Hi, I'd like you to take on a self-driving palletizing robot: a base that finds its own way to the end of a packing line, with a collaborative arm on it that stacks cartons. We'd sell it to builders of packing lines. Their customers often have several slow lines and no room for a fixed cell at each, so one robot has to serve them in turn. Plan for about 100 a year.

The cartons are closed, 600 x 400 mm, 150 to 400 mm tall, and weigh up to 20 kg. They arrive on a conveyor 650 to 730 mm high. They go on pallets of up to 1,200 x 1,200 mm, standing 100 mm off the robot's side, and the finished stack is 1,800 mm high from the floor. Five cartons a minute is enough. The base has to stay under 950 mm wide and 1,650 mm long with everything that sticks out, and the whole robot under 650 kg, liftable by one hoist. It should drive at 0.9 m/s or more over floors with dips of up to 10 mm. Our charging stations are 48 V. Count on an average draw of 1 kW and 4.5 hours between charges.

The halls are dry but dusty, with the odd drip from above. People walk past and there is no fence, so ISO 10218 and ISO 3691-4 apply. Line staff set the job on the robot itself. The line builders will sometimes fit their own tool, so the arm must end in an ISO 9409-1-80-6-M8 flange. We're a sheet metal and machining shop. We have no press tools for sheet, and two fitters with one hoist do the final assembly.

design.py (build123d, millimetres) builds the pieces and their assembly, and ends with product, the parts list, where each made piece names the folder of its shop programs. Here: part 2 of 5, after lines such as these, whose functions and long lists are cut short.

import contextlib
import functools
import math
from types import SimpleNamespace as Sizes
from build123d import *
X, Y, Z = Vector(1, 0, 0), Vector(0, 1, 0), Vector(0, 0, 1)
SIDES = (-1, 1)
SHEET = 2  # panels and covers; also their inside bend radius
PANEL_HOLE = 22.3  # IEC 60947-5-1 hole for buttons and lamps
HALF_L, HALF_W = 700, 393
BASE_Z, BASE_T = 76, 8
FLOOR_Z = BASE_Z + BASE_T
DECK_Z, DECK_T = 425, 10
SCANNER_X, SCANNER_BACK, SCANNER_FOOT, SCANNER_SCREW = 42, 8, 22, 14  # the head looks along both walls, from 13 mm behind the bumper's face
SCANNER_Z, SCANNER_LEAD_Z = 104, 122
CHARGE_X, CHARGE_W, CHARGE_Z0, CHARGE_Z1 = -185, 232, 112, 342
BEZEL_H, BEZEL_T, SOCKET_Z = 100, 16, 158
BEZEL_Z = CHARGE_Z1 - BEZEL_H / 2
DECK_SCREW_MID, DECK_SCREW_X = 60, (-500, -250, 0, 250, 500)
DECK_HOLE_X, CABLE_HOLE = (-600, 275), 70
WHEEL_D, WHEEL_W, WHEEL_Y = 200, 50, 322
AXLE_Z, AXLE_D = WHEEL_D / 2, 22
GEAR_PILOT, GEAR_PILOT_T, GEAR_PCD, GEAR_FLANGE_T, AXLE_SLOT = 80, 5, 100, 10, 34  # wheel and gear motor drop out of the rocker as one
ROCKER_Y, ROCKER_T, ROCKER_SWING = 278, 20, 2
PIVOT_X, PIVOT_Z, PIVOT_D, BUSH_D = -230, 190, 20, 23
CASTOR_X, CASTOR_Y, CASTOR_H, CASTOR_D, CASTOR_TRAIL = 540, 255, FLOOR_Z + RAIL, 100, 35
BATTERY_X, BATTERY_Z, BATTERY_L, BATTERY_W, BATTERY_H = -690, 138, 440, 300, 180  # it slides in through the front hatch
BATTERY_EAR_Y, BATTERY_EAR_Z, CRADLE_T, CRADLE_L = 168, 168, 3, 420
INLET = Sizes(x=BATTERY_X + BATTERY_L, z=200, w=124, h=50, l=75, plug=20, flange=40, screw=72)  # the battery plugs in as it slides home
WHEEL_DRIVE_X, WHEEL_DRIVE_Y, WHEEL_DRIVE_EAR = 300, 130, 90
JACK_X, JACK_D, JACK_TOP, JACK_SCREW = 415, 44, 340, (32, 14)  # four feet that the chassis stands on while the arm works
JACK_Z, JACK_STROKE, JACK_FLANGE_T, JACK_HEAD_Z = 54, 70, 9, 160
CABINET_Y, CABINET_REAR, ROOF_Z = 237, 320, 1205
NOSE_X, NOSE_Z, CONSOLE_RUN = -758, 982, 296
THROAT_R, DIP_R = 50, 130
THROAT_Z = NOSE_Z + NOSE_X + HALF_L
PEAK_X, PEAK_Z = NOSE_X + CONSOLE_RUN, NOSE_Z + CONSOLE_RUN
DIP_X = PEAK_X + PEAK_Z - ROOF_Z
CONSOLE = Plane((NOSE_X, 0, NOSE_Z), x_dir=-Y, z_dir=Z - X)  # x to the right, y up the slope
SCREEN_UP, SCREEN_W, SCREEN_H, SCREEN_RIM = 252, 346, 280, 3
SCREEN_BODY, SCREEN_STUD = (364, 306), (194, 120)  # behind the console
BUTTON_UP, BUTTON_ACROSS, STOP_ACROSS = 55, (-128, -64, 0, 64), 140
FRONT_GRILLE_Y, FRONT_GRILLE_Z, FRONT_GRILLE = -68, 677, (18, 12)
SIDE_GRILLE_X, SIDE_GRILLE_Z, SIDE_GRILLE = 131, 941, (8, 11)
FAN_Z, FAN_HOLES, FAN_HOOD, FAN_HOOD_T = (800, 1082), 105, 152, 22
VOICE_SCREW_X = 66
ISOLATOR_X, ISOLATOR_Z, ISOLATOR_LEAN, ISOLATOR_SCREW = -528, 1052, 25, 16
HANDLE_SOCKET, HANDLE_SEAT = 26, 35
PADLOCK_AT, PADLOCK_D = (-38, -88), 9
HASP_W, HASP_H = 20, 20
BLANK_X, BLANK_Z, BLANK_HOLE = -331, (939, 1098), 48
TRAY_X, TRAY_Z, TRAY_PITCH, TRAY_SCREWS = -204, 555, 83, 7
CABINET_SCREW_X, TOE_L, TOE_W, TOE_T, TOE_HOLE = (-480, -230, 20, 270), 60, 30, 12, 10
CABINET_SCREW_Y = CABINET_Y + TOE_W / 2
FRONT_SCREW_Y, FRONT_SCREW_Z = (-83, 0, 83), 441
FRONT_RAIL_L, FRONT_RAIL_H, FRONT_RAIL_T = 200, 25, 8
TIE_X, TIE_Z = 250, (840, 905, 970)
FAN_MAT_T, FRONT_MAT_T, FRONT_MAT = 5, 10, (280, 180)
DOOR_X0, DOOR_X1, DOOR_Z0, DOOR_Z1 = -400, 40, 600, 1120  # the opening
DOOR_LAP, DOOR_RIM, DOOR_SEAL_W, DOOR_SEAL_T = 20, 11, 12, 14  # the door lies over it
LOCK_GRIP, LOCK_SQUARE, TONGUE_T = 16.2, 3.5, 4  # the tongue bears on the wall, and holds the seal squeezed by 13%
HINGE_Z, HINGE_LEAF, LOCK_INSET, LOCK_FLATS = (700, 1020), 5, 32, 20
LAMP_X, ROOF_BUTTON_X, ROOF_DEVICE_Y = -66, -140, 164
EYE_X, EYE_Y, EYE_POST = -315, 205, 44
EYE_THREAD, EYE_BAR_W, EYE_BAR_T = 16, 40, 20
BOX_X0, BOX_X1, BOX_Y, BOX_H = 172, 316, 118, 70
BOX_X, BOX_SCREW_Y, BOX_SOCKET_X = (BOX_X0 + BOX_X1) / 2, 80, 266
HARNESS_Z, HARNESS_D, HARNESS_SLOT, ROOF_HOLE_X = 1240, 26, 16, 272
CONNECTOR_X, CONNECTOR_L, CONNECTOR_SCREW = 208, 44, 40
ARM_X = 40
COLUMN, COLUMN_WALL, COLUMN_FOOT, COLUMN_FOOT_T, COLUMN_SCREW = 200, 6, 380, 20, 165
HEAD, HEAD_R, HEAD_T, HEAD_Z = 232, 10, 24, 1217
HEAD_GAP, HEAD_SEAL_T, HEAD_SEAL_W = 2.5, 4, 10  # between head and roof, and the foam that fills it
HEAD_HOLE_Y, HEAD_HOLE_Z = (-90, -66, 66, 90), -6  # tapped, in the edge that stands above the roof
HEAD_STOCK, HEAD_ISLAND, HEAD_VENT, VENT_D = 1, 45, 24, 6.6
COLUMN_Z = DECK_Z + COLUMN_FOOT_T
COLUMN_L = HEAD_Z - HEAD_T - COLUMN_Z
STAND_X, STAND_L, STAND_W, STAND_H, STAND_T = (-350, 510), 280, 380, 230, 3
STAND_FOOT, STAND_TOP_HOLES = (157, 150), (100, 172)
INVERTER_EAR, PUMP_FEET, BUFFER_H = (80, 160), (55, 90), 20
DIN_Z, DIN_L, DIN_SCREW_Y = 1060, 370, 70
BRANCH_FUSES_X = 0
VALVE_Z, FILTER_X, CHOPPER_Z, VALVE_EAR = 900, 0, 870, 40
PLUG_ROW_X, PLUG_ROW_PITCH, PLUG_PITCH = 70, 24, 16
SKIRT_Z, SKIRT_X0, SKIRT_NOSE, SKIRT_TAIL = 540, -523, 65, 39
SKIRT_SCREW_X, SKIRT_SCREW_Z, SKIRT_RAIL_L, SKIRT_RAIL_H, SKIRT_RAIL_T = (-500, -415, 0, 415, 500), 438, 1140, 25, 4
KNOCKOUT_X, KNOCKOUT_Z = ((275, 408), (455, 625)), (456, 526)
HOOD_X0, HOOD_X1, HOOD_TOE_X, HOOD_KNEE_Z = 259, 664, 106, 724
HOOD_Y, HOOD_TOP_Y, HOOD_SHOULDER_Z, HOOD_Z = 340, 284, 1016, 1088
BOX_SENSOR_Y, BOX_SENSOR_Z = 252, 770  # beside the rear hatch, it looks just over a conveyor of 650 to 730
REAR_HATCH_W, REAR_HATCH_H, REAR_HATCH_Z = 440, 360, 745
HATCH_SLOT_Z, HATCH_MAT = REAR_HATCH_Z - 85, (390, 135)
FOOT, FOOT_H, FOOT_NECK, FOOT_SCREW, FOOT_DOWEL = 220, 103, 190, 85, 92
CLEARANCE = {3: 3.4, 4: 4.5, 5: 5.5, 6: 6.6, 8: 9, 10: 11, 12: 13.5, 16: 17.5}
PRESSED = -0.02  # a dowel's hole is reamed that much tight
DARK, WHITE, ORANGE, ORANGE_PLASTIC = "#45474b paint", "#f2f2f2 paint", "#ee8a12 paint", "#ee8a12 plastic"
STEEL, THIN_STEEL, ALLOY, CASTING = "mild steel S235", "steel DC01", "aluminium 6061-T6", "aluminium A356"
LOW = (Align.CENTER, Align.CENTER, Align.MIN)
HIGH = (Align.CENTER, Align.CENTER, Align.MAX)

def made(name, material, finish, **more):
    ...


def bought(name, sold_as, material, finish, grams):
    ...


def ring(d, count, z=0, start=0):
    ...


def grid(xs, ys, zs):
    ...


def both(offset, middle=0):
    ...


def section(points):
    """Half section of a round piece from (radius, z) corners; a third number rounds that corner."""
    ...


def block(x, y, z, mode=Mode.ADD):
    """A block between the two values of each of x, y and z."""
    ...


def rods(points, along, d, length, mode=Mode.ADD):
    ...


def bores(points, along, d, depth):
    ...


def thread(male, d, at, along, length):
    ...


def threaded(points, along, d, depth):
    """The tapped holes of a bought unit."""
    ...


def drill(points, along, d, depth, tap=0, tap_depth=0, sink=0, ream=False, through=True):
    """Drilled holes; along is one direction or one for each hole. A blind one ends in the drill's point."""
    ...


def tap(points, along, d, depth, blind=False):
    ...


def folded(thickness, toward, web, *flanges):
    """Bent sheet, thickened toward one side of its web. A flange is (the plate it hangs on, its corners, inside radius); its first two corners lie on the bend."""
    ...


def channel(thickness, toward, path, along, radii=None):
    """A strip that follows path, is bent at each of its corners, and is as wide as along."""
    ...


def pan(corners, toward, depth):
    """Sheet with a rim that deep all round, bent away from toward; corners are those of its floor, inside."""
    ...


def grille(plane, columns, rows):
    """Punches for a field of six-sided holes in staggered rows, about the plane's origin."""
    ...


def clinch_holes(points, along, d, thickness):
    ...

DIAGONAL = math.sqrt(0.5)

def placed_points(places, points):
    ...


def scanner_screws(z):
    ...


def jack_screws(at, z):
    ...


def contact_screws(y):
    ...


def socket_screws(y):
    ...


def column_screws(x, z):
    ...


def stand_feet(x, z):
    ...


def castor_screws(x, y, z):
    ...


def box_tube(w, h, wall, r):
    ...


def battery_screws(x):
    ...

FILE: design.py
@bought("Safety scanner", "safety laser scanner 270 degrees on its foot, 24 V 4 W, with safe Ethernet for its fields and for the scans that navigation uses", "PC", "#3a3b3f plastic", 260)
def make_safety_scanner():
    with BuildPart() as part:
        block((SCANNER_BACK, SCANNER_X + 18), both(26), (SCANNER_Z, SCANNER_Z + 42))
        fillet(part.edges().filter_by(Axis.Z), 12)
        block((SCANNER_X + 17, SCANNER_X + 18), both(7), both(2, SCANNER_Z + 24), Mode.SUBTRACT)  # status window
        block((SCANNER_BACK, 2 * SCANNER_FOOT - SCANNER_BACK), both(22), (FLOOR_Z, SCANNER_Z))
        rods([Vector(SCANNER_X, 0, SCANNER_Z + 42)], Z, 38, 38)
        chamfer(part.edges().group_by(Axis.Z)[-1], 3)
        threaded(scanner_screws(FLOOR_Z), Z, 4, 10)
    return part.part


@bought("Charging contacts", "charging contact plate, two poles, 60 V 60 A", "brass in PA6", "#55565a plastic", 240)
def make_charging_contacts():
    with BuildPart() as part:
        block(both(76, CHARGE_X), (0, -8), both(22, BEZEL_Z))
        for x in both(38, CHARGE_X):
            block(both(34, x), (-8, -10), both(9, BEZEL_Z))
        rods(grid((CHARGE_X, *both(50, CHARGE_X)), -8, both(17, BEZEL_Z)), -Y, 5, 1)  # rivet heads
        bores(contact_screws(0), -Y, CLEARANCE[4], 10)
        bores(contact_screws(-6), -Y, 8, 4)
        rods([Vector(CHARGE_X, 0, BEZEL_Z)], Y, 20, 16)
    return part.part


@bought("Charging socket", "charging socket with flap, three poles, 60 V 50 A", "PA6", "#2a2b2d plastic", 120)
def make_charging_socket():
    with BuildPart() as part:
        with BuildSketch(Plane.XZ):
            with Locations((CHARGE_X - 42, SOCKET_Z)):
                Circle(35)
                with Locations((0, 20)):
                    Polygon((-28.7, 0), (28.7, 0), (5, 33), (-5, 33), align=None)
        extrude(amount=4)
        block(both(28, CHARGE_X - 42), (-4, -12), both(13, SOCKET_Z - 2))
        bores(grid((CHARGE_X - 42, *both(17, CHARGE_X - 42)), -12, SOCKET_Z - 2), Y, 11, 7)
        rods([Vector(CHARGE_X - 42, 0, SOCKET_Z)], Y, 38, 30)
        bores(socket_screws(0), -Y, CLEARANCE[4], 4)
    return part.part


@bought("Earthing brush", "antistatic earthing brush 44, M8 stud", "conductive rubber", "black rubber", 110)
def make_earthing_brush():
    with BuildPart() as part:
        revolve(section([(0, 3), (20, 3), (22, 6), (22, 18), (8, 26), (8, BASE_Z), (4, BASE_Z), (4, FLOOR_Z - 1), (0, FLOOR_Z - 1)]), Axis.Z)
        thread(True, 8, Z * BASE_Z, Z, BASE_T - 1)
    return part.part


@bought("Battery", "slide-in LiFePO4 battery 48 V 105 Ah with management on CAN, protection, thermistor and a touch-proof plug at its back", "steel case", "#2b5fa8 paint", 45000)
def make_battery():
    with BuildPart() as part:
        block((0, BATTERY_L), both(BATTERY_W / 2), (0, BATTERY_H))
        fillet(part.edges().filter_by(Axis.X), 6)
        block((0, CRADLE_T), both(BATTERY_EAR_Y + 7), both(16, BATTERY_EAR_Z - BATTERY_Z))
        block((0, 14), both(50), (110, 140), Mode.SUBTRACT)  # grip
        block((BATTERY_L, BATTERY_L + INLET.plug), both(INLET.w / 2 - 8), both(INLET.h / 2 - 8, INLET.z - BATTERY_Z))
        bores([p - Z * BATTERY_Z for p in battery_screws(0)], X, 7.5, CRADLE_T)
    return part.part


@bought("Battery inlet", "floating blind-mate socket, 80 V DC, two poles of 150 A, two charging inlets of 60 A and four signals, touch-proof", "PA6 V0", "black plastic", 380)
def make_battery_inlet():
    with BuildPart() as part:
        block((1, INLET.l), both(INLET.w / 2), both(INLET.h / 2))
        fillet(part.edges().filter_by(Axis.X), 3)
        block((INLET.flange, INLET.flange + 4), both(INLET.screw + 9), both(INLET.h / 2 - 4))
        block((0, INLET.plug + 1), both(INLET.w / 2 - 7.7), both(INLET.h / 2 - 7.7), Mode.SUBTRACT)
        bores(grid(INLET.flange, both(INLET.screw), 0), X, CLEARANCE[6], 4)
    return part.part


JACK = f"electric linear actuator with a foot pad, motor 48 V 2 A, 1000 N, 30 mm/s, stroke {JACK_STROKE}, self-locking to 6000 N, with driver on CAN, touch-down switch and hand override"


@bought("Levelling foot", JACK, "aluminium and steel", "black paint", 1200)
def make_levelling_foot():
    with BuildPart() as part:
        with BuildSketch(Plane.XY.offset(BASE_Z)):
            RectangleRounded(2 * JACK_SCREW[0] + 18, JACK_D + 2, 5)
        extrude(amount=-JACK_FLANGE_T)
        rods([Z * BASE_Z], Z, JACK_D, JACK_TOP - BASE_Z)
        bores([Vector()], Z, 24.1, JACK_HEAD_Z)
        bores([Z * (JACK_HEAD_Z - JACK_STROKE)], Z, 32.1, JACK_STROKE + 10)
        bores(jack_screws(Vector(), BASE_Z), -Z, CLEARANCE[6], JACK_FLANGE_T)
    return part.part


@bought("Levelling ram", JACK, "steel with a rubber pad", "black rubber", 420)
def make_levelling_ram():
    with BuildPart() as part:
        revolve(section([(0, JACK_Z), (22, JACK_Z), (22, JACK_Z + 6), (12, JACK_Z + 11), (12, JACK_HEAD_Z), (16, JACK_HEAD_Z), (16, JACK_HEAD_Z + 10), (0, JACK_HEAD_Z + 10)]), Axis.Z)
    return part.part


@bought("Wheel drive", "servo drive 48 V 30 A, 60 A peak, with separate 24 V inputs for logic and brake, brake output, two-channel safe torque off and a fused outlet", "aluminium", "black anodised aluminium", 900)
def make_wheel_drive():
    with BuildPart() as part:
        Box(2 * WHEEL_DRIVE_EAR + 20, 100, 4, align=LOW)
        Box(2 * WHEEL_DRIVE_EAR - 24, 100, 48, align=LOW)
        block(both(60), both(12), (48, 60))
        bores(grid(both(WHEEL_DRIVE_EAR), 0, 0), Z, CLEARANCE[6], 4)
    return part.part


GEAR_MOTOR = "servo gear motor 48 V 750 W, planetary 25 to 1, 60 N m, with encoder and brake 4 N m"
AXLE_L = WHEEL_Y + WHEEL_W / 2 - 15 - (ROCKER_Y - ROCKER_T / 2)


@bought("Gear motor", GEAR_MOTOR, "steel and aluminium", "black paint", 7200)
def make_gear_motor():
    with BuildPart() as part:
        block(both(40), both(40), (-258, -96))
        chamfer(part.edges().filter_by(Axis.Z), 16)
        Cylinder(42, 96, align=HIGH)
        with BuildSketch():
            RectangleRounded(90, 90, 6)
        extrude(amount=-GEAR_FLANGE_T)
        Cylinder(GEAR_PILOT / 2, GEAR_PILOT_T, align=LOW)
        block((40, 56), both(14), (-230, -190))
        bores([Z * GEAR_PILOT_T], -Z, 30.2, GEAR_PILOT_T + 48)
        bores(ring(GEAR_PCD, 4, start=45), -Z, CLEARANCE[6], GEAR_FLANGE_T)
    return part.part


@bought("Gear motor shaft", GEAR_MOTOR, "alloy steel", "bright steel", 600)
def make_gear_motor_shaft():
    hub = WHEEL_Y - WHEEL_W / 2 - (ROCKER_Y - ROCKER_T / 2)
    with BuildPart() as part:
        revolve(section([(0, -47.9), (15, -47.9), (15, hub), (AXLE_D / 2, hub), (AXLE_D / 2, AXLE_L - 1), (AXLE_D / 2 - 1, AXLE_L), (0, AXLE_L)]), Axis.Z)
        block((8, 13.5), both(3), (hub + 3, AXLE_L - 4))  # DIN 6885 key, 6 x 6
        threaded([Z * AXLE_L], -Z, 8, 19)
    return part.part


@bought("Drive wheel", "polyurethane drive wheel 200 x 50, keyed bore 22, 800 kg", "polyurethane on cast iron", "#303032 rubber", 4800)
def make_drive_wheel():
    r = WHEEL_D / 2
    with BuildPart() as part:
        revolve(section([(AXLE_D / 2 + 0.01, 0), (30, 0), (34, 14), (72, 14), (78, 0), (r - 4, 0), (r, 4), (r, WHEEL_W - 4), (r - 4, WHEEL_W), (78, WHEEL_W), (72, WHEEL_W - 14), (AXLE_D / 2 + 0.01, WHEEL_W - 14)]), Axis.Z)
        block((0, 13.8), both(3.01), (0, WHEEL_W), Mode.SUBTRACT)
    return part.part


@bought("Wheel washer", "large washer 8.4 x 32 x 3", "steel", "zinc steel", 17)
def make_wheel_washer():
    with BuildPart() as part:
        Cylinder(16, 3, align=LOW)
        Hole(4.2)
    return part.part


@bought("Rocker bush", "flanged composite bush 20 x 23 x 11.5, flange 30", "steel-backed PTFE", "bronze", 13)
def make_rocker_bush():
    bore, outer = PIVOT_D / 2 + 0.025, BUSH_D / 2 + 0.02  # sold oversize
    with BuildPart() as part:
        revolve(section([(bore, -10), (outer - 0.2, -10), (outer, -9.4), (outer, 0), (15, 0), (15, 1.5), (bore, 1.5)]), Axis.Z)
    return part.part


CASTOR = "swivel castor 100, polyurethane, plate 84 x 104, 300 kg"


@bought("Castor plate", CASTOR, "steel", "zinc steel", 450)
def make_castor_plate():
    with BuildPart() as part:
        with BuildSketch(Plane.XY.offset(CASTOR_H)):
            RectangleRounded(84, 104, 8)
        extrude(amount=-5)
        revolve(section([(0, CASTOR_H - 5), (30, CASTOR_H - 5), (30, CASTOR_H - 11), (10, CASTOR_H - 11), (10, CASTOR_H - 18), (16, CASTOR_H - 18), (16, CASTOR_H - 21), (0, CASTOR_H - 21)]), Axis.Z)
        bores(castor_screws(0, 0, CASTOR_H), -Z, 9, 5)
    return part.part


@bought("Castor fork", CASTOR, "steel", "blackened steel", 550)
def make_castor_fork():
    top = CASTOR_H - 11.05
    with BuildPart() as part:
        with BuildSketch(Plane.XZ):
            Polygon((-22, top - 2), (CASTOR_TRAIL - 14, 40), (CASTOR_TRAIL + 14, 40), (CASTOR_TRAIL + 14, 62), (22, top - 2), align=None)
        extrude(amount=24, both=True)
        block((-40, 80), both(20), (0, top), Mode.SUBTRACT)
        rods([Z * top], -Z, 68, 6.9)
        bores([Z * top], -Z, 20.1, 7)
        rods([Vector(CASTOR_TRAIL, -27, CASTOR_D / 2)], Y, 12, 54)
    return part.part


@bought("Castor wheel", CASTOR, "polyurethane on steel", "#303032 rubber", 700)
def make_castor_wheel():
    r = CASTOR_D / 2
    with BuildPart() as part:
        revolve(section([(6.05, -19.8), (14, -19.8), (16, -16), (r - 3, -16), (r, -13), (r, 13), (r - 3, 16), (16, 16), (14, 19.8), (6.05, 19.8)]), Axis.Z)
    return part.part


# ---------------------------------------------------------------- column and equipment

def foot_screws(z):
    return grid(both(FOOT_SCREW), both(FOOT_SCREW), z)


def foot_dowels(z):
    return [Vector(-FOOT_DOWEL, 0, z), Vector(FOOT_DOWEL, 45, z)]  # offset, so that the foot fits one way only


def inverter_screws(z):
    return grid(both(INVERTER_EAR[0], STAND_X[0]), both(INVERTER_EAR[1]), z)


def pump_feet(z):
    return grid(both(PUMP_FEET[0], STAND_X[1]), both(PUMP_FEET[1]), z)


def stand_top_screws(x, z):
    return grid(both(STAND_TOP_HOLES[0], x), both(STAND_TOP_HOLES[1]), z)


@made("Column", STEEL, DARK)
def make_column():
    with BuildPart() as part:
        extrude(box_tube(COLUMN, COLUMN, COLUMN_WALL, 2 * COLUMN_WALL), COLUMN_L)
        tap(grid(-COLUMN / 2, both(DIN_SCREW_Y), DIN_Z - COLUMN_Z), X, 5, COLUMN_WALL)
        tap(grid(both(VALVE_EAR, BRANCH_FUSES_X - ARM_X), COLUMN / 2, DIN_Z - COLUMN_Z), -Y, 5, COLUMN_WALL)
        tap(grid(both(VALVE_EAR, FILTER_X - ARM_X), COLUMN / 2, VALVE_Z - COLUMN_Z), -Y, 5, COLUMN_WALL)
        tap(grid(COLUMN / 2, both(VALVE_EAR), VALVE_Z - COLUMN_Z), -X, 5, COLUMN_WALL)
        tap(grid(both(VALVE_EAR), -COLUMN / 2, CHOPPER_Z - COLUMN_Z), Y, 5, COLUMN_WALL)
    return part.part


@made("Column foot", STEEL, DARK)
def make_column_foot():
    with BuildPart() as part:
        with BuildSketch():
            RectangleRounded(COLUMN_FOOT, COLUMN_FOOT, 20)
            Circle(85, mode=Mode.SUBTRACT)
        extrude(amount=COLUMN_FOOT_T)
        drill(column_screws(0, COLUMN_FOOT_T), -Z, CLEARANCE[10], COLUMN_FOOT_T)
    return part.part


@made("Column head", STEEL, "#2c2d30 paint")
def make_column_head():
    """The seat is faced round an island, which lies in the foot's hollow and has the tube's vents."""
    with BuildPart() as part:
        with BuildSketch():
            RectangleRounded(HEAD, HEAD, HEAD_R)
        extrude(amount=-HEAD_T)
        Cylinder(HEAD_ISLAND, HEAD_STOCK, align=LOW)
        drill(grid(both(HEAD_VENT), 0, HEAD_STOCK), -Z, VENT_D, HEAD_T + HEAD_STOCK)
        tap(foot_screws(0), -Z, 12, HEAD_T)
        drill(foot_dowels(0), -Z, 8 + PRESSED, 14, ream=True, through=False)
        tap(grid(-HEAD / 2, HEAD_HOLE_Y, HEAD_HOLE_Z), X, 4, 8, blind=True)
    return part.part


@made("Gusset", STEEL, DARK)
def make_gusset():
    with BuildPart() as part:
        with BuildSketch(Plane.XZ):
            Polygon((12, 0), (80, 0), (80, 12), (12, 170), (0, 170), (0, 12), align=None)
        extrude(amount=BASE_T / 2, both=True)
    return part.part


@made("Stand", THIN_STEEL, "zinc steel")
def make_stand():
    leg, toe, y, top = STAND_L / 2 - STAND_T, STAND_FOOT[0] + 13, -STAND_W / 2, STAND_H - STAND_T
    with BuildPart() as part:
        add(channel(STAND_T, Z, [(-toe, y, 0), (-leg, y, 0), (-leg, y, top), (leg, y, top), (leg, y, 0), (toe, y, 0)], Y * STAND_W))
        with BuildSketch(Plane.YZ):
            with Locations((0, STAND_H / 2)):
                RectangleRounded(STAND_W - 110, STAND_H - 90, 20)
        extrude(amount=STAND_L, both=True, mode=Mode.SUBTRACT)
        bores(stand_feet(0, 0), Z, 7.5, STAND_T)
        clinch_holes(stand_top_screws(0, STAND_H), -Z, 6, STAND_T)
    return part.part


@bought("Controller", "robot controller 220 V AC 600 W with motion, navigation and voice computer, inertial sensor and mains filter", "steel case", "grey paint", 16000)
def make_controller():
    with BuildPart() as part:
        Box(250, 2 * STAND_TOP_HOLES[1] + 24, 3, align=LOW)
        Box(250, 310, 280, align=LOW)
        rods(grid(-125, (-100, -50, 0, 50, 100), 220), -X, 24, 14)
        block((PLUG_ROW_X - PLUG_ROW_PITCH - 10, PLUG_ROW_X + 10), both(9 * PLUG_PITCH), (280, 292))
        bores(stand_top_screws(0, 0), Z, CLEARANCE[6], 3)
    return part.part


@bought("Inverter", "sine inverter 48 V to 220 V AC 3000 W with residual-current breaker", "aluminium case", "blue anodised aluminium", 6500)
def make_inverter():
    with BuildPart() as part:
        Box(210, 2 * INVERTER_EAR[1] + 24, 3, align=LOW)
        Box(210, 290, 110, align=LOW)
        rods(grid(-105, (-60, 60), 80), -X, 22, 12)
        bores(grid(both(INVERTER_EAR[0]), both(INVERTER_EAR[1]), 0), Z, CLEARANCE[6], 3)
    return part.part


@bought("Mounting rail", "top hat rail EN 60715 35 x 7.5 x 370", "steel", "zinc steel", 125)
def make_mounting_rail():
    with BuildPart() as part:
        with BuildSketch(Plane.YZ):
            Polygon((-13.5, 0), (13.5, 0), (13.5, 6.5), (17.5, 6.5), (17.5, 7.5), (12.5, 7.5), (12.5, 1), (-12.5, 1), (-12.5, 7.5), (-17.5, 7.5), (-17.5, 6.5), (-13.5, 6.5), align=None)
        extrude(amount=DIN_L / 2, both=True)
        bores(grid(both(DIN_SCREW_Y), 0, 0), Z, CLEARANCE[5], 1)
    return part.part


def rail_unit(width, height, depth):
    """A unit that clips on the top hat rail, with a row of terminals at each end."""
    with BuildPart() as part:
        block(both(width / 2), both(height / 2), (3, depth - 20))
        block(both(width / 2), both(height / 2 - 16), (3, depth))
        block(both(width / 2), both(16.9), (3, 7.5), Mode.SUBTRACT)
        block(both(width / 2), both(17.5), (6.5, 7.5), Mode.SUBTRACT)
    return part.part


@bought("Fuse holder", "fuse holder with fuse 125 A 80 V DC, with rail clip", "PA6 V0", "white plastic", 220)
def make_fuse_holder():
    return rail_unit(36, 100, 76)


@bought("Contactor", "DC contactor 48 V 150 A, 24 V coil with suppressor and precharge resistor, with rail clip", "PA6 V0", "black plastic", 620)
def make_contactor():
    return rail_unit(54, 96, 92)


@bought("Safety controller", "two-channel safety controller 24 V, PL d, with a switch for safe Ethernet, speed monitor on CAN, instant and delayed outputs, contacts for two brake lines and rail clip", "PC V0", "yellow plastic", 420)
def make_safety_controller():
    return rail_unit(68, 104, 112)


@bought("Converter", "DC-DC converter 48 V to 24 V 480 W, with rail clip", "aluminium case", "aluminium", 1100)
def make_converter():
    return rail_unit(70, 124, 126)


@bought("Terminal block", "two-pole distribution block 160 A with branch fuses of 63 A for the arm and 40 A for each wheel drive, with rail clip", "PA6 V0", "grey plastic", 260)
def make_terminal_block():
    return rail_unit(60, 96, 60)


@bought("Branch fuses", "covered fuse block with fuses 63 A, 16 A, 16 A and 2 A, 80 V DC", "PA6 V0", "white plastic", 180)
def make_branch_fuses():
    with BuildPart() as part:
        Box(2 * VALVE_EAR + 14, 30, 3, align=LOW)
        Box(56, 80, 45, align=LOW)
        bores(grid(both(VALVE_EAR), 0, 0), Z, CLEARANCE[5], 3)
    return part.part


@bought("Brake chopper", "brake chopper for 48 V, on at 60 V, with resistor 0.8 ohm, 300 W, 4500 W for 3 s, and thermal cut-out", "aluminium", "aluminium", 1300)
def make_brake_chopper():
    with BuildPart() as part:
        Box(2 * VALVE_EAR + 18, 100, 3, align=LOW)
        Box(60, 100, 56, align=LOW)
        bores(grid(both(VALVE_EAR), 0, 0), Z, CLEARANCE[5], 3)
    return part.part


@bought("Vacuum pump", "oil-free vacuum pump 48 V 400 W, 200 l/min, -85 kPa, with vacuum switch", "aluminium", "grey paint", 9500)
def make_vacuum_pump():
    with BuildPart() as part:
        Box(2 * PUMP_FEET[0] + 28, 2 * PUMP_FEET[1] + 28, 4, align=LOW)
        block(both(30), both(70), (4, 30))
        rods([Vector(0, -125, 66)], Y, 84, 250)
        rods(grid(0, both(88), 66), Z, 70, 84)
        block(both(26), both(124), (140, 170))
        bores(grid(both(PUMP_FEET[0]), both(PUMP_FEET[1]), 0), Z, CLEARANCE[6], 4)
    return part.part


@bought("Rubber buffer", "rubber buffer 25 x 20, M6 stud and M6 thread", "rubber NR on steel", "black rubber", 26)
def make_rubber_buffer():
    with BuildPart() as part:
        Cylinder(12.5, BUFFER_H, align=LOW)
        Cylinder(3, DECK_T, align=HIGH)
        thread(True, 6, (0, 0, 0), -Z, DECK_T)
        threaded([Z * BUFFER_H], -Z, 6, 10)
    return part.part


@bought("Vacuum tank", "vacuum tank 10 l on feet, with check valve", "steel", "#2b5fa8 paint", 6200)
def make_vacuum_tank():
    with BuildPart() as part:
        rods([Vector(0, -200, 125)], Y, 180, 400)
        fillet(part.edges().filter_by(GeomType.CIRCLE), 55)
        for y in SIDES:
            block(both(STAND_TOP_HOLES[0] + 14), (y * 120, y * (STAND_TOP_HOLES[1] + 12)), (0, 4))
            block(both(70), (y * 120, y * 124), (4, 90))
        rods(grid(-80, both(60), 125), -X, 20, 26)
        bores(stand_top_screws(0, 0), Z, CLEARANCE[6], 4)
    return part.part


@bought("Vacuum valve", "solenoid valve 3/2 for vacuum, G1/2, 24 V 8 W, with release vent", "aluminium", "aluminium", 620)
def make_vacuum_valve():
    with BuildPart() as part:
        Box(2 * VALVE_EAR + 18, 50, 3, align=LOW)
        Box(54, 70, 52, align=LOW)
        Cylinder(19, 100, align=LOW)
        bores(grid(both(VALVE_EAR), 0, 0), Z, CLEARANCE[5], 3)
    return part.part


@bought("Vacuum filter", "vacuum filter G1/2 on a wall bracket", "PC", "grey plastic", 380)
def make_vacuum_filter():
    with BuildPart() as part:
        Box(2 * VALVE_EAR + 18, 40, 3, align=LOW)
        Box(60, 40, 70, align=LOW)
        rods([Vector(0, -20, 40)], -Y, 56, 70)
        bores(grid(both(VALVE_EAR), 0, 0), Z, CLEARANCE[5], 3)
    return part.part


# ---------------------------------------------------------------- cabinet

INSIDE_Y = CABINET_Y - SHEET
NEAR_WALL = Plane((0, -CABINET_Y, 0), x_dir=X, z_dir=-Y)
SWITCH = NEAR_WALL.location * Pos(ISOLATOR_X, ISOLATOR_Z) * Rot(0, 0, ISOLATOR_LEAN)
LOCK_X, LOCK_Z = DOOR_X1 - LOCK_INSET, (DOOR_Z0 + DOOR_Z1) / 2
DOOR_T = LOCK_GRIP - SHEET
DOOR_Y = CABINET_Y + DOOR_T


def tray_screws(y):
    return grid([TRAY_X + (k - (TRAY_SCREWS - 1) / 2) * TRAY_PITCH for k in range(TRAY_SCREWS)], y, TRAY_Z)


def fan_screws(x=0, y=0, z=0):
    return grid(both(FAN_HOLES / 2, x), both(FAN_HOLES / 2, y), z)


def screen_studs(z):
    return grid(both(SCREEN_STUD[0]), both(SCREEN_STUD[1], SCREEN_UP), z)


def connector_screws(z):
    return grid(CONNECTOR_X, both(CONNECTOR_SCREW), z)


def front_screws(x):
    return grid(x, FRONT_SCREW_Y, FRONT_SCREW_Z)


def toe_screws(z):
    return grid(CABINET_SCREW_X, both(CABINET_SCREW_Y), z)


def cabinet_wall(side):
    with BuildSketch() as wall:
        Polygon((-HALF_L, DECK_Z), (CABINET_REAR, DECK_Z), (CABINET_REAR, ROOF_Z), (DIP_X, ROOF_Z), (PEAK_X, PEAK_Z), (NOSE_X, NOSE_Z), (-HALF_L, THROAT_Z), align=None)
        for corner, radius in (((CABINET_REAR, ROOF_Z), 2 * SHEET), ((DIP_X, ROOF_Z), DIP_R), ((NOSE_X, NOSE_Z), 2 * SHEET), ((-HALF_L, THROAT_Z), THROAT_R)):
            fillet(wall.vertices().sort_by_distance((*corner, 0))[0], radius)
    return Solid.extrude(Plane.XZ.offset(-side * CABINET_Y).location * wall.face(), -Y * side * SHEET)


@made("Cabinet vent side", THIN_STEEL, WHITE)
def make_cabinet_vent_side():
    on_wall = lambda points: placed_points([NEAR_WALL.location], points)
    with BuildPart() as part:
        add(cabinet_wall(-1))
        add(grille(NEAR_WALL.shift_origin((SIDE_GRILLE_X, -CABINET_Y, SIDE_GRILLE_Z)), *SIDE_GRILLE), mode=Mode.SUBTRACT)
        with BuildSketch(NEAR_WALL):  # bars keep the filter mats off the fans
            with Locations(grid(SIDE_GRILLE_X, FAN_Z, 0)):
                Circle(58)
                with GridLocations(1, 24, 1, 4):
                    Rectangle(120, 3, mode=Mode.SUBTRACT)
        extrude(amount=-SHEET, mode=Mode.SUBTRACT)
        bores(on_wall([p for z in FAN_Z for p in fan_screws(SIDE_GRILLE_X, z)]), Y, 4.8, SHEET)
        bores(on_wall(grid(both(VOICE_SCREW_X, SIDE_GRILLE_X), SIDE_GRILLE_Z, 0)) + placed_points([SWITCH], grid(both(ISOLATOR_SCREW), 0, 0)) + tray_screws(-CABINET_Y), Y, CLEARANCE[4], SHEET)
        bores([SWITCH.position], Y, 14, SHEET)
        bores(on_wall(grid(BLANK_X, BLANK_Z, 0)), Y, BLANK_HOLE, SHEET)
        bores(on_wall(grid(TIE_X, TIE_Z, 0)), Y, CLEARANCE[4], SHEET)
    return part.part


@made("Cabinet door side", THIN_STEEL, WHITE)
def make_cabinet_door_side():
    with BuildPart() as part:
        add(cabinet_wall(1))
        with BuildSketch(Plane.XZ.offset(-CABINET_Y)):
            with Locations(((DOOR_X0 + DOOR_X1) / 2, LOCK_Z)):
                RectangleRounded(DOOR_X1 - DOOR_X0, DOOR_Z1 - DOOR_Z0, 10)
        extrude(amount=SHEET, mode=Mode.SUBTRACT)
        bores(tray_screws(CABINET_Y), -Y, CLEARANCE[4], SHEET)
    return part.part


@made("Cabinet front", THIN_STEEL, WHITE)
def make_cabinet_front():
    path = [(-HALF_L, DECK_Z), (-HALF_L, THROAT_Z), (NOSE_X, NOSE_Z), (PEAK_X, PEAK_Z)]
    on_console = lambda points: placed_points([CONSOLE.location], points)
    with BuildPart() as part:
        add(channel(SHEET, X, [(x, -INSIDE_Y, z) for x, z in path], Y * 2 * INSIDE_Y, {0: THROAT_R}))
        add(grille(Plane((-HALF_L, FRONT_GRILLE_Y, FRONT_GRILLE_Z), x_dir=-Y, z_dir=-X), *FRONT_GRILLE), mode=Mode.SUBTRACT)
        with BuildSketch(CONSOLE):
            with Locations((0, SCREEN_UP)):
                RectangleRounded(SCREEN_W + 1, SCREEN_H + 1, 3)
        extrude(amount=-SHEET, mode=Mode.SUBTRACT)
        bores(on_console(grid((*BUTTON_ACROSS, STOP_ACROSS), BUTTON_UP, 0)), -CONSOLE.z_dir, PANEL_HOLE, SHEET)
        bores(front_screws(-HALF_L), X, 5, SHEET)
    return part.part


@made("Cabinet roof", THIN_STEEL, WHITE)
def make_cabinet_roof():
    butt = SHEET * DIAGONAL
    path = [(PEAK_X + butt, PEAK_Z - butt), (DIP_X, ROOF_Z), (CABINET_REAR, ROOF_Z), (CABINET_REAR, DECK_Z)]
    with BuildPart() as part:
        add(channel(SHEET, -X - Z, [(x, -INSIDE_Y, z) for x, z in path], Y * 2 * INSIDE_Y, {0: DIP_R}))
        with BuildSketch(Plane.XY.offset(ROOF_Z)):
            with Locations((ARM_X, 0)):
                RectangleRounded(HEAD + 2 * HEAD_GAP, HEAD + 2 * HEAD_GAP, HEAD_R + HEAD_GAP)
        extrude(amount=-SHEET, mode=Mode.SUBTRACT)
        with BuildSketch(Plane.YZ.offset(CABINET_REAR)):  # way to the vacuum plant
            with Locations((0, 740)):
                RectangleRounded(340, 540, 20)
        extrude(amount=-SHEET, mode=Mode.SUBTRACT)
        bores(grid((LAMP_X, ROOF_BUTTON_X), both(ROOF_DEVICE_Y), ROOF_Z), -Z, PANEL_HOLE, SHEET)
        bores(grid(EYE_X, both(EYE_Y), ROOF_Z), -Z, CLEARANCE[EYE_THREAD], SHEET)
        bores(grid(BOX_X, both(BOX_SCREW_Y), ROOF_Z), -Z, CLEARANCE[5], SHEET)
        bores([Vector(ROOF_HOLE_X, 0, ROOF_Z)], -Z, CABLE_HOLE, SHEET)
        clinch_holes(connector_screws(ROOF_Z), -Z, 4, SHEET)
    return part.part


@made("Lifting bar", STEEL, WHITE)
def make_lifting_bar():
    """It takes the eyes' load from under the roof to both walls."""
    with BuildPart() as part:
        Box(EYE_BAR_W, 2 * INSIDE_Y, EYE_BAR_T, align=HIGH)
        tap(grid(0, both(EYE_Y), 0), -Z, EYE_THREAD, EYE_BAR_T)
    return part.part


@made("Toe block", STEEL, WHITE)
def make_toe_block():
    """Welded to a wall and screwed to the deck, under the skirt."""
    with BuildPart() as part:
        Box(TOE_L, TOE_W, TOE_T, align=LOW)
        drill([Z * TOE_T], -Z, TOE_HOLE, TOE_T)
    return part.part


@made("Front rail", STEEL, DARK)
def make_front_rail():
    """It stands on the deck, and the cabinet's front is screwed to it."""
    with BuildPart() as part:
        block((0, FRONT_RAIL_T), both(FRONT_RAIL_L / 2), (DECK_Z, DECK_Z + FRONT_RAIL_H))
        tap(front_screws(0), X, 4, FRONT_RAIL_T)
    return part.part

@made("Door", THIN_STEEL, WHITE)
def make_door():
    """A shallow pan, whose rim keeps it flat on its seal."""
    lap, y = DOOR_LAP - SHEET, DOOR_Y - SHEET
    x0, x1, z0, z1 = DOOR_X0 - lap, DOOR_X1 + lap, DOOR_Z0 - lap, DOOR_Z1 + lap
    with BuildPart() as part:
        add(pan([Vector(x0, y, z0), Vector(x1, y, z0), Vector(x1, y, z1), Vector(x0, y, z1)], Y, DOOR_RIM))
        with BuildSketch(Plane.XZ.offset(-DOOR_Y)):  # the flats keep the lock from turning
            with Locations((LOCK_X, LOCK_Z)):
                Circle(PANEL_HOLE / 2)
                Rectangle(PANEL_HOLE + 1, LOCK_FLATS + 0.3, mode=Mode.INTERSECT)
        extrude(amount=SHEET, mode=Mode.SUBTRACT)
    return part.part


@bought("Door seal", f"self-adhesive hollow sealing profile {DOOR_SEAL_W} x {DOOR_SEAL_T}, cut to length", "rubber EPDM", "black rubber", 120)
def make_door_seal():
    out = 2 + DOOR_SEAL_W
    with BuildPart() as part:
        extrude(box_tube(DOOR_X1 - DOOR_X0 + 2 * out, DOOR_Z1 - DOOR_Z0 + 2 * out, DOOR_SEAL_W, 10 + out), DOOR_SEAL_T)
    return part.part


@bought("Roof seal", f"self-adhesive pre-compressed foam sealing tape {HEAD_SEAL_W} wide, for joints of 1 to {HEAD_SEAL_T}, cut to length", "foam", "grey foam", 10)
def make_roof_seal():
    """It sticks round the column's head, and swells against the roof once the cabinet is down."""
    w = HEAD + 2 * HEAD_SEAL_T
    with BuildPart() as part:
        extrude(box_tube(w, w, HEAD_SEAL_T, HEAD_R + HEAD_SEAL_T), -HEAD_SEAL_W)
    return part.part


@bought("Fan filter", f"washable filter mat G2, {FAN_HOOD - 7} x {FAN_HOOD - 7} x {FAN_MAT_T}, punched for a fan 120", "foam", "grey foam", 4)
def make_fan_filter():
    with BuildPart() as part:
        Box(FAN_HOOD - 7, FAN_HOOD - 7, FAN_MAT_T, align=LOW)
        bores(fan_screws(), Z, 11.5, FAN_MAT_T)
    return part.part


@bought("Grille filter", f"washable filter mat G2, {FRONT_MAT[0]} x {FRONT_MAT[1]} x {FRONT_MAT_T}, on a self-adhesive hook-and-loop border", "foam", "#77787c foam", 30)
def make_grille_filter():
    with BuildPart() as part:
        block((0, FRONT_MAT_T), both(FRONT_MAT[0] / 2), both(FRONT_MAT[1] / 2))
    return part.part


@bought("Tie mount", "cable tie mount with an M4 insert", "PA6", "white plastic", 3)
def make_tie_mount():
    with BuildPart() as part:
        Box(12, 12, 12, align=LOW)
        block(both(6), both(3), (8, 10), Mode.SUBTRACT)
        threaded([Vector()], Z, 4, 7)
    return part.part


@made("Cable tray", THIN_STEEL, "zinc steel")
def make_cable_tray():
    """y points into the cabinet, from the wall."""
    half = TRAY_PITCH * (TRAY_SCREWS - 1) / 2 + 20
    with BuildPart() as part:
        add(channel(SHEET, Y, [(-half, 0, 12), (-half, 0, -34), (-half, 38, -34), (-half, 38, -12)], X * 2 * half))
        clinch_holes([p - Vector(TRAY_X, 0, TRAY_Z) for p in tray_screws(0)], Y, 4, SHEET)
    return part.part


@made("Fan hood", "PA12", WHITE)
def make_fan_hood():
    """The fan draws air in through its filter mat, by slots toward the floor and the rear that keep fingers out; z points away from the wall."""
    with BuildPart() as part:
        Box(FAN_HOOD, FAN_HOOD, FAN_HOOD_T, align=LOW)
        fillet(part.edges().filter_by(Axis.Z), 4)
        chamfer(part.edges().group_by(Axis.Z)[-1], 1.5)
        block(both(FAN_HOOD / 2 - 3), both(FAN_HOOD / 2 - 3), (0, FAN_HOOD_T - 3), Mode.SUBTRACT)
        with Locations(Pos(0, -FAN_HOOD / 2, FAN_MAT_T), Pos(FAN_HOOD / 2, 0, FAN_MAT_T) * Rot(0, 0, 90)):
            with GridLocations(10, 1, 14, 1):
                Box(7.5, 8, FAN_HOOD_T - 3 - FAN_MAT_T, align=LOW, mode=Mode.SUBTRACT)
        rods(fan_screws(), Z, 11, FAN_MAT_T)
        rods(fan_screws(z=FAN_MAT_T), Z, 18, FAN_HOOD_T - 2 - FAN_MAT_T)  # the shoulders hold the mat to the wall
        bores(fan_screws(), Z, 3.3, 15)
    return part.part


@made("Isolator handle", "PA12", "black plastic")
def make_isolator_handle():
    """z points away from the wall; the lever hangs toward -y."""
    with BuildPart() as part:
        Cylinder(28, 40, align=LOW)
        fillet(part.edges().group_by(Axis.Z)[-1], 8)
        with BuildSketch(Plane.XY.offset(20)):
            with Locations((0, -92)):
                RectangleRounded(34, 184, 10)
        extrude(amount=24)
        fillet(part.edges().group_by(Axis.Z)[-1], 5)
        with BuildSketch(Plane.XY.offset(22)):  # lug for a padlock
            with Locations((PADLOCK_AT[0] + 10, PADLOCK_AT[1])):
                RectangleRounded(44, 22, 8)
            with Locations(PADLOCK_AT):
                Circle(PADLOCK_D / 2, mode=Mode.SUBTRACT)
        extrude(amount=10)
        Cylinder(23, 3, align=LOW, mode=Mode.SUBTRACT)
        Box(8.3, 8.3, HANDLE_SOCKET, align=LOW, mode=Mode.SUBTRACT)
        bores([Vector()], Z, CLEARANCE[4], HANDLE_SEAT)
        bores([Z * HANDLE_SEAT], Z, 8, 10)
    return part.part


@made("Padlock hasp", THIN_STEEL, WHITE)
def make_padlock_hasp():
    """With the isolator off, the handle's lug lies over its hole."""
    y, top = -HASP_W / 2, HASP_H - SHEET
    with BuildPart() as part:
        add(channel(SHEET, Z, [(-11, y, top), (16, y, top), (16, y, 0), (32, y, 0)], Y * HASP_W))
        bores([Z * top], Z, PADLOCK_D + 1, SHEET)
    return part.part


@made("Adapter box", THIN_STEEL, "black paint")
def make_adapter_box():
    x0, x1, y, top = BOX_X0 + SHEET, BOX_X1 - SHEET, BOX_Y - SHEET, ROOF_Z + BOX_H
    with BuildPart() as part:
        add(pan([Vector(x0, -y, top), Vector(x1, -y, top), Vector(x1, y, top), Vector(x0, y, top)], Z, BOX_H - 0.5))
        bores(grid(BOX_X, both(BOX_SCREW_Y), top), Z, CLEARANCE[5], SHEET)
        bores([Vector(BOX_SOCKET_X, -y, HARNESS_Z)], -Y, PANEL_HOLE, SHEET)
        bores([Vector(x0, 0, HARNESS_Z)], -X, HARNESS_D, SHEET)
        block((BOX_X0, x0), both(HARNESS_SLOT / 2), (ROOF_Z, HARNESS_Z), Mode.SUBTRACT)  # the box lifts off the arm's lines
    return part.part


@bought("Arm connector", "modular plug and socket on a base: two poles of 100 A, twelve signals and a coupling for hose 12, keyed and latched", "PC and zinc", "grey plastic", 380)
def make_arm_connector():
    with BuildPart() as part:
        Box(CONNECTOR_L, 2 * CONNECTOR_SCREW + 14, 4, align=LOW)
        Box(CONNECTOR_L, 70, 56, align=LOW)
        bores(grid(0, both(CONNECTOR_SCREW), 0), Z, CLEARANCE[4], 4)
    return part.part


TOUCH_PANEL = "open-frame touch panel computer 17 inch for mounting from behind, active area 338 x 270, 24 V 35 W"


@bought("Touch panel", TOUCH_PANEL, "aluminium", "black anodised aluminium", 4200)
def make_touch_panel():
    with BuildPart() as part:
        with BuildSketch():
            with Locations((0, SCREEN_UP)):
                RectangleRounded(SCREEN_W, SCREEN_H, 3)
        extrude(amount=8)
        extrude(part.faces().sort_by(Axis.Z)[0], SHEET)
        block(both(SCREEN_BODY[0] / 2), both(SCREEN_BODY[1] / 2, SCREEN_UP), (-42, -SHEET))
        block(both(SCREEN_STUD[0] + 9), both(SCREEN_BODY[1] / 2, SCREEN_UP), (-SHEET - 3, -SHEET))
        block(both(SCREEN_W / 2 - SCREEN_RIM), both(SCREEN_H / 2 - SCREEN_RIM, SCREEN_UP), (6.5, 8), Mode.SUBTRACT)
        bores(screen_studs(-SHEET), -Z, 8, 3)
    return part.part


@bought("Screen glass", TOUCH_PANEL, "glass", "#d5d8e6 plastic", 320)
def make_screen_glass():
    with BuildPart() as part:
        block(both(SCREEN_W / 2 - SCREEN_RIM - 0.5), both(SCREEN_H / 2 - SCREEN_RIM - 0.5, SCREEN_UP), (6.5, 8))
    return part.part


def panel_device(front, round_off=0):
    """A device for a 22.3 hole: its front as (radius, z) corners, and a threaded barrel behind the panel."""
    with BuildPart() as part:
        revolve(section([(0, -42), (10, -42), (10, -14), (11, -14), (11, 0), *front, (0, front[-1][1])]), Axis.Z)
        if round_off:
            fillet(part.edges().filter_by(GeomType.CIRCLE).group_by(Axis.Z)[-1], round_off)
        thread(True, 22, (0, 0, 0), -Z, 14)
    return part.part


BUTTON_FRONT = [(15, 0), (15, 10), (13, 12), (13, 20), (11, 20), (11, 23)]
STOP_FRONT = [(15, 0), (15, 12), (9, 14), (9, 22), (20, 24), (20, 38)]


@bought("Green button", "push button 22, lit, 24 V, green", "PC and zinc", "#cfe0b8 plastic", 45)
def make_green_button():
    return panel_device(BUTTON_FRONT)


@bought("Yellow button", "push button 22, lit, 24 V, yellow", "PC and zinc", "#ece4bc plastic", 45)
def make_yellow_button():
    return panel_device(BUTTON_FRONT)


@bought("Emergency stop", "emergency stop button 22, mushroom 40, twist release, 2 NC", "PC", "#d0202a plastic", 60)
def make_emergency_stop():
    return panel_device(STOP_FRONT, 9)


@bought("Corner stop button", "emergency stop button 22, mushroom 40, twist release, 2 NC, dark", "PC", "#34353a plastic", 60)
def make_corner_stop_button():
    return panel_device([(15, 0), (15, 8), (10, 10), (10, 18), (20, 20), (20, 28)], 5)


@bought("Sounder", "panel sounder with turn lamp 22, front 60, 24 V 1 W", "PC", "#3e3f44 plastic", 70)
def make_sounder():
    with BuildPart() as part:
        add(panel_device([(30, 0), (30, 5), (27, 8), (25, 8), (25, 6), (17, 6), (15, 9)]))
        bores(ring(42, 10, 6), -Z, 7, 4)  # sound holes
    return part.part


@bought("Roof lamp", "dome signal lamp 50, LED 24 V 2 W, red", "PC", "#d81e28 plastic", 70)
def make_roof_lamp():
    return panel_device([(26, 0), (26, 10), (25, 10), (25, 36)], 22)


@bought("Box sensor", "infrared diffuse sensor M22, 24 V, range 1 m", "PBT", "black plastic", 50)
def make_box_sensor():
    return panel_device([(14, 0), (14, 4), (10, 6)])


@bought("Service socket", "circular panel socket 22 with cap, 12 poles", "PA6", "#1c1c1e plastic", 50)
def make_service_socket():
    return panel_device([(25, 0), (25, 3), (21, 3), (21, 16)], 3)


@bought("Panel nut", "panel nut M22 x 1.5", "brass", "nickel", 8)
def make_panel_nut():
    with BuildPart() as part:
        with BuildSketch():
            RegularPolygon(13.5, 6, major_radius=False)
        extrude(amount=5)
        threaded([Vector()], Z, 22, 5)
    return part.part


@bought("Blanking plug", "snap-in hole plug 48 for 2 mm sheet", "PA6", "white plastic", 8)
def make_blanking_plug():
    r = BLANK_HOLE / 2
    with BuildPart() as part:
        revolve(section([(0, 0), (r - 1.3, 0), (r - 1.3, -9), (r - 0.5, -9), (r + 0.4, -SHEET - 0.6), (r + 0.4, -SHEET), (r - 0.1, -SHEET), (r - 0.1, 0), (r + 4, 0), (r + 3, 2), (0, 2.5)]), Axis.Z)
        for turn in (0, 60, 120):
            Box(2 * r + 2, 3, 9, rotation=(0, 0, turn), align=HIGH, mode=Mode.SUBTRACT)
    return part.part


@bought("Lifting eye", f"eye bolt M{EYE_THREAD} with a long shank, 700 kg straight and 500 kg at 45 degrees", "steel", WHITE, 480)
def make_lifting_eye():
    r, shank = EYE_THREAD / 2, SHEET + EYE_BAR_T
    with BuildPart() as part:
        revolve(section([(0, -shank), (r, -shank), (r, 0), (17.5, 0), (17.5, 4), (13, 8), (13, EYE_POST), (15, EYE_POST + 2), (15, EYE_POST + 9), (0, EYE_POST + 9)]), Axis.Z)
        with Locations(Plane.XZ.offset(0).location * Pos(0, EYE_POST + 36)):
            Torus(25, 7)
        thread(True, EYE_THREAD, (0, 0, 0), -Z, shank)
    return part.part


def grommet(hole, panel, wall):
    r = hole / 2
    with BuildPart() as part:
        revolve(section([(r - wall, 2), (r - wall, -panel - 2), (r, -panel - 2), (r + 0.8, -panel), (r, -panel), (r, 0), (r + 3, 0), (r + 2, 2)]), Axis.Z)
    return part.part


@bought("Grommet", "cable grommet for a hole of 26 in 2 mm sheet, bore 23", "rubber EPDM", "black rubber", 3)
def make_grommet():
    return grommet(HARNESS_D, SHEET, 1.5)


@bought("Roof grommet", "cable grommet for a hole of 70 in 2 mm sheet, bore 64", "rubber EPDM", "black rubber", 7)
def make_roof_grommet():
    return grommet(CABLE_HOLE, SHEET, 3)


@bought("Deck grommet", "cable grommet for a hole of 70 in 10 mm plate, bore 64", "rubber EPDM", "black rubber", 13)
def make_deck_grommet():
    return grommet(CABLE_HOLE, DECK_T, 3)


LUG_T, LUG_L, LUG_Z = 1, 26.5, 3.8  # a lug's ring, and where the wire leaves it


def weld_stud():
    with BuildPart() as part:
        revolve(section([(0, 0), (3.75, 0), (3.75, 1), (2.7, 1), (2.7, 2), (3, 2), (3, 11.4), (2.4, 12), (0, 12)]), Axis.Z)
        thread(True, 6, Z * 2, Z, 10)
    return part.part


for use in ("Earth stud", "Screen stud"):
    bought(use, "weld stud M6 x 12, ISO 13918 PT, steel 4.8, copper plated", "mild steel S235", "copper plated steel", 2.3)(weld_stud)


@bought("Earth lug", "ring cable lug for an M6 stud and 6 mm2", "copper, tinned", "tin", 2)
def make_earth_lug():
    """It lies on the stud's flange."""
    with BuildPart() as part:
        rods([Z], Z, 12, LUG_T)
        block((0, 14), both(2.4), (1, 1 + LUG_T))
        rods([Vector(13, 0, LUG_Z)], X, 6.7, LUG_L - 13)
        bores([Vector()], Z, 6.4, 2)
    return part.part


@bought("Fan", "fan 120 x 25, 24 V 4 W, with finger guard", "PBT", "black plastic", 170)
def make_fan():
    with BuildPart() as part:
        with BuildSketch():
            RectangleRounded(120, 120, 6)
            Circle(57, mode=Mode.SUBTRACT)
        extrude(amount=25)
        Cylinder(22, 25, align=LOW)
        with Locations((0, 0, 23)):
            for turn in (0, 45, 90, 135):
                Box(116, 3, 2, rotation=(0, 0, turn), align=LOW)
        with Locations((0, 0, 11)):
            with PolarLocations(37, 7):
                Box(36, 20, 1.5, rotation=(35, 0, 0))
        bores(fan_screws(), Z, CLEARANCE[4], 25)
    return part.part


@bought("Voice unit", "voice unit 24 V 10 W with speaker and microphone array", "ABS", "#77787c plastic", 450)
def make_voice_unit():
    with BuildPart() as part:
        Box(2 * VOICE_SCREW_X + 16, 126, 36, align=LOW)
        fillet(part.edges().filter_by(Axis.Z), 6)
        Cone(45, 15, 14, align=LOW, mode=Mode.SUBTRACT)
        threaded(grid(both(VOICE_SCREW_X), 0, 0), Z, 4, 8)
    return part.part


ISOLATOR = "rotary battery isolator 150 A 80 V DC, quarter turn, with detents"


@bought("Isolator", ISOLATOR, "PA6 V0", "black plastic", 520)
def make_isolator():
    with BuildPart() as part:
        Box(64, 64, 70, align=HIGH)
        bores([Vector()], -Z, 12.1, 40)
        block((-2, 12), (-2, 12), (-40, -33), Mode.SUBTRACT)  # the shaft's stops
        threaded(grid(both(ISOLATOR_SCREW), 0, 0), -Z, 4, 8)
    return part.part


@bought("Isolator shaft", ISOLATOR, "steel", "zinc steel", 45)
def make_isolator_shaft():
    with BuildPart() as part:
        Cylinder(6, 39.9, align=HIGH)
        Box(8, 8, SHEET + 1 + HANDLE_SOCKET, align=LOW)
        block((0, 11), both(2), (-39.9, -33.1))
        threaded([Z * (SHEET + 1 + HANDLE_SOCKET)], -Z, 4, 10)
    return part.part


HINGE = f"weld-on lift-off hinge 80, cranked {DOOR_T:.0f} for an overlay door"


def hinge_leaf(side):
    """Its barrel is the lower half for the fixed leaf and the upper half for the moving one."""
    with BuildPart() as part:
        block((0, side * 26), (-HINGE_LEAF, 0), both(40))
        bores([-Z * 40], Z, 2 * HINGE_LEAF + 0.6, 80)
        rods([Vector()], Z * side, 2 * HINGE_LEAF, 40)
        block((0, side * 8), (-HINGE_LEAF, 0), (0, side * 40))
        if side < 0:
            rods([Vector()], Z, 6, 30)
            block((-26, HINGE_LEAF - 26), (-HINGE_LEAF - DOOR_T, 0), both(40))
        else:
            bores([Vector()], Z, 6.1, 32)
    return part.part


@bought("Hinge pin leaf", HINGE, "mild steel S235", WHITE, 140)
def make_hinge_pin_leaf():
    return hinge_leaf(-1)


@bought("Hinge socket leaf", HINGE, "mild steel S235", WHITE, 85)
def make_hinge_socket_leaf():
    return hinge_leaf(1)


LOCK = "quarter-turn cabinet lock 22 with detents"


@bought("Lock body", LOCK, "zinc", "chrome", 45)
def make_lock_body():
    with BuildPart() as part:
        revolve(section([(5.05, -16), (11, -16), (11, 0), (14, 0), (13, 5), (8.05, 5), (8.05, -2), (5.05, -2)]), Axis.Z)
        for side in SIDES:
            block(both(11), (side * LOCK_FLATS / 2, side * 12), (-16, 0), Mode.SUBTRACT)
        block((-1.5, 7.3), (-1.5, 7.3), (-15, -11), Mode.SUBTRACT)  # the spindle's stops
        thread(True, 22, (0, 0, 0), -Z, 16)
    return part.part


@bought("Lock spindle", LOCK, "zinc", "chrome", 15)
def make_lock_spindle():
    with BuildPart() as part:
        revolve(section([(0, -LOCK_GRIP), (5, -LOCK_GRIP), (5, -1.95), (8, -1.95), (8, 4), (0, 4)]), Axis.Z)
        block(both(3.5), both(3.5), (-LOCK_GRIP, -LOCK_GRIP - LOCK_SQUARE))
        block((0, 7), both(1.5), (-14.9, -11.1))
        block(both(1), both(5), (1, 4), Mode.SUBTRACT)
        threaded([-Z * (LOCK_GRIP + LOCK_SQUARE)], Z, 4, 10)
    return part.part


@bought("Lock tongue", "flat tongue 45 with a lead-in, for a quarter-turn lock", "steel", "zinc steel", 25)
def make_lock_tongue():
    faces = (-LOCK_GRIP, -LOCK_GRIP - TONGUE_T)
    with BuildPart() as part:
        block((14, 45), both(10), faces)
        chamfer(part.edges().filter_by(Axis.X).group_by(Axis.Z)[-1], 7.5, 3, reference=part.faces().sort_by(Axis.Z)[-1])
        block((-10, 14), both(10), faces)
        block(both(3.55), both(3.55), (-LOCK_GRIP, -LOCK_GRIP - LOCK_SQUARE), Mode.SUBTRACT)
        bores([-Z * LOCK_GRIP], -Z, CLEARANCE[4], TONGUE_T)
    return part.part


# ---------------------------------------------------------------- orange cover; its corners are welded and ground

SKIRT_Y, SKIRT_TOP, TAIL_X = HALF_W - SHEET, SKIRT_Z - SHEET, HALF_L - SHEET
COVER_GAP_Y = CABINET_Y + 3


def skirt_screws(y):
    return grid([DECK_SCREW_MID + x for x in SKIRT_SCREW_X], y, SKIRT_SCREW_Z)


def skirt(side):
    at = lambda x, y, z: Vector(x, side * y, z)
    nose_x, nose_y, nose_z, seam = SKIRT_X0 - SKIRT_NOSE, SKIRT_Y - SKIRT_NOSE, SKIRT_TOP - SKIRT_NOSE, 0.6
    front, rear, inner = at(SKIRT_X0, SKIRT_Y, SKIRT_TOP), at(TAIL_X - SKIRT_TAIL, SKIRT_Y, SKIRT_TOP), at(SKIRT_X0, COVER_GAP_Y, SKIRT_TOP)
    low = lambda p: Vector(p.X, p.Y, DECK_Z)
    brow = [at(nose_x, COVER_GAP_Y, nose_z), at(nose_x, nose_y, nose_z)]
    cheek = at(nose_x + seam, nose_y + seam, nose_z - seam)
    return folded(SHEET, Z, [inner, front, rear, at(TAIL_X, SKIRT_Y - SKIRT_TAIL, SKIRT_TOP), at(TAIL_X, COVER_GAP_Y, SKIRT_TOP)],
                  (0, [front, rear, low(rear), low(front)], SHEET),
                  (0, [inner, front, brow[1], brow[0]], SHEET),
                  (2, [*brow, low(brow[1]), low(brow[0])], SHEET),
                  (1, [front - Z * 2 * seam, low(front), low(cheek), cheek], SHEET))


@made("Skirt", THIN_STEEL, ORANGE)
def make_skirt():
    with BuildPart() as part:
        add(skirt(1))
        bores(skirt_screws(SKIRT_Y), Y, 5, SHEET)
    return part.part


@made("Service skirt", THIN_STEEL, ORANGE)
def make_service_skirt():
    with BuildPart() as part:
        add(skirt(-1))
        with BuildSketch(Plane.XZ.offset(SKIRT_Y)):  # two knock-out covers, each on two tabs
            for x0, x1 in KNOCKOUT_X:
                with Locations(((x0 + x1) / 2, sum(KNOCKOUT_Z) / 2)):
                    height = KNOCKOUT_Z[1] - KNOCKOUT_Z[0]
                    Rectangle(x1 - x0, height)
                    Rectangle(x1 - x0 - 2 * SHEET, height - 2 * SHEET, mode=Mode.SUBTRACT)
                    Rectangle(x1 - x0, 4, mode=Mode.SUBTRACT)
        extrude(amount=SHEET, mode=Mode.SUBTRACT)
        bores(skirt_screws(-SKIRT_Y), -Y, 5, SHEET)
    return part.part


@made("Skirt tail", THIN_STEEL, ORANGE)
def make_skirt_tail():
    path = [(TAIL_X - SKIRT_TAIL, -SKIRT_Y), (TAIL_X, SKIRT_TAIL - SKIRT_Y), (TAIL_X, SKIRT_Y - SKIRT_TAIL), (TAIL_X - SKIRT_TAIL, SKIRT_Y)]
    with BuildPart() as part:
        add(channel(SHEET, X - Y, [(x, y, DECK_Z) for x, y in path], Z * (SKIRT_TOP - DECK_Z)))
    return part.part


@made("Hood", THIN_STEEL, ORANGE)
def make_hood():
    notch = CABINET_REAR + 1
    top = [(HOOD_X0, -HOOD_TOP_Y), (TAIL_X, -HOOD_TOP_Y), (TAIL_X, HOOD_TOP_Y), (HOOD_X0, HOOD_TOP_Y), (HOOD_X0, COVER_GAP_Y), (notch, COVER_GAP_Y), (notch, -COVER_GAP_Y), (HOOD_X0, -COVER_GAP_Y)]
    flanges = []
    for side in SIDES:
        eaves = [(HOOD_X0, side * HOOD_Y, HOOD_SHOULDER_Z), (HOOD_X1, side * HOOD_Y, HOOD_SHOULDER_Z)]
        flanges.append((0, [(HOOD_X0, side * HOOD_TOP_Y, HOOD_Z), (TAIL_X, side * HOOD_TOP_Y, HOOD_Z), eaves[1], eaves[0]], SHEET))
        flanges.append((len(flanges), [*eaves, (HOOD_X1, side * HOOD_Y, SKIRT_Z), (HOOD_TOE_X, side * HOOD_Y, SKIRT_Z), (HOOD_X0, side * HOOD_Y, HOOD_KNEE_Z)], SHEET))
    with BuildPart() as part:
        add(folded(SHEET, Z, [(x, y, HOOD_Z) for x, y in top], *flanges))
    return part.part


def hood_cheek(side):
    at = lambda x, y, z: (x, side * y, z)
    knee = [at(HOOD_X0, COVER_GAP_Y, HOOD_KNEE_Z), at(HOOD_X0, HOOD_Y, HOOD_KNEE_Z)]
    with BuildPart() as part:
        add(folded(SHEET, -X, [*knee, at(HOOD_X0, HOOD_Y, HOOD_SHOULDER_Z), at(HOOD_X0, HOOD_TOP_Y, HOOD_Z), at(HOOD_X0, COVER_GAP_Y, HOOD_Z)],
                   (0, [*knee, at(HOOD_TOE_X, HOOD_Y, SKIRT_Z), at(HOOD_TOE_X, COVER_GAP_Y, SKIRT_Z)], SHEET)))
    return part.part


@made("Left cheek", THIN_STEEL, ORANGE)
def make_left_cheek():
    with BuildPart() as part:
        add(hood_cheek(1))
    return part.part


@made("Right cheek", THIN_STEEL, ORANGE)
def make_right_cheek():
    with BuildPart() as part:
        add(mirror(hood_cheek(1), Plane.XZ, mode=Mode.PRIVATE))
    return part.part


@made("Hood back", THIN_STEEL, ORANGE)
def make_hood_back():
    edge = lambda side: [(TAIL_X, side * HOOD_TOP_Y, SKIRT_Z), (TAIL_X, side * HOOD_TOP_Y, HOOD_Z)]
    wings = [(0, [*edge(side), (HOOD_X1, side * HOOD_Y, HOOD_SHOULDER_Z), (HOOD_X1, side * HOOD_Y, SKIRT_Z)], SHEET) for side in SIDES]
    with BuildPart() as part:
        add(folded(SHEET, X, [*edge(-1), *edge(1)[::-1]], *wings))
        with BuildSketch(Plane.YZ.offset(TAIL_X)):  # way to pump and tank
            with Locations((0, REAR_HATCH_Z)):
                RectangleRounded(REAR_HATCH_W - 40, REAR_HATCH_H - 40, 10)
        extrude(amount=SHEET, mode=Mode.SUBTRACT)
        clinch_holes(rear_hatch_screws(TAIL_X), X, 4, SHEET)
        bores([Vector(TAIL_X, BOX_SENSOR_Y, BOX_SENSOR_Z)], X, PANEL_HOLE, SHEET)
    return part.part


def rear_hatch_screws(x):
    return grid(x, (0, *both(REAR_HATCH_W / 2 - 10)), both(REAR_HATCH_H / 2 - 10, REAR_HATCH_Z))


@made("Rear hatch", THIN_STEEL, ORANGE)
def make_rear_hatch():
    """Its slots let the pump's air out."""
    with BuildPart() as part:
        with BuildSketch(Plane.YZ):
            with Locations((0, REAR_HATCH_Z)):
                RectangleRounded(REAR_HATCH_W, REAR_HATCH_H, 8)
            with Locations((0, HATCH_SLOT_Z)):
                with GridLocations(130, 18, 3, 7):
                    SlotOverall(110, 7, mode=Mode.SUBTRACT)
        extrude(amount=SHEET)
        bores(rear_hatch_screws(0), X, CLEARANCE[4], SHEET)
    return part.part
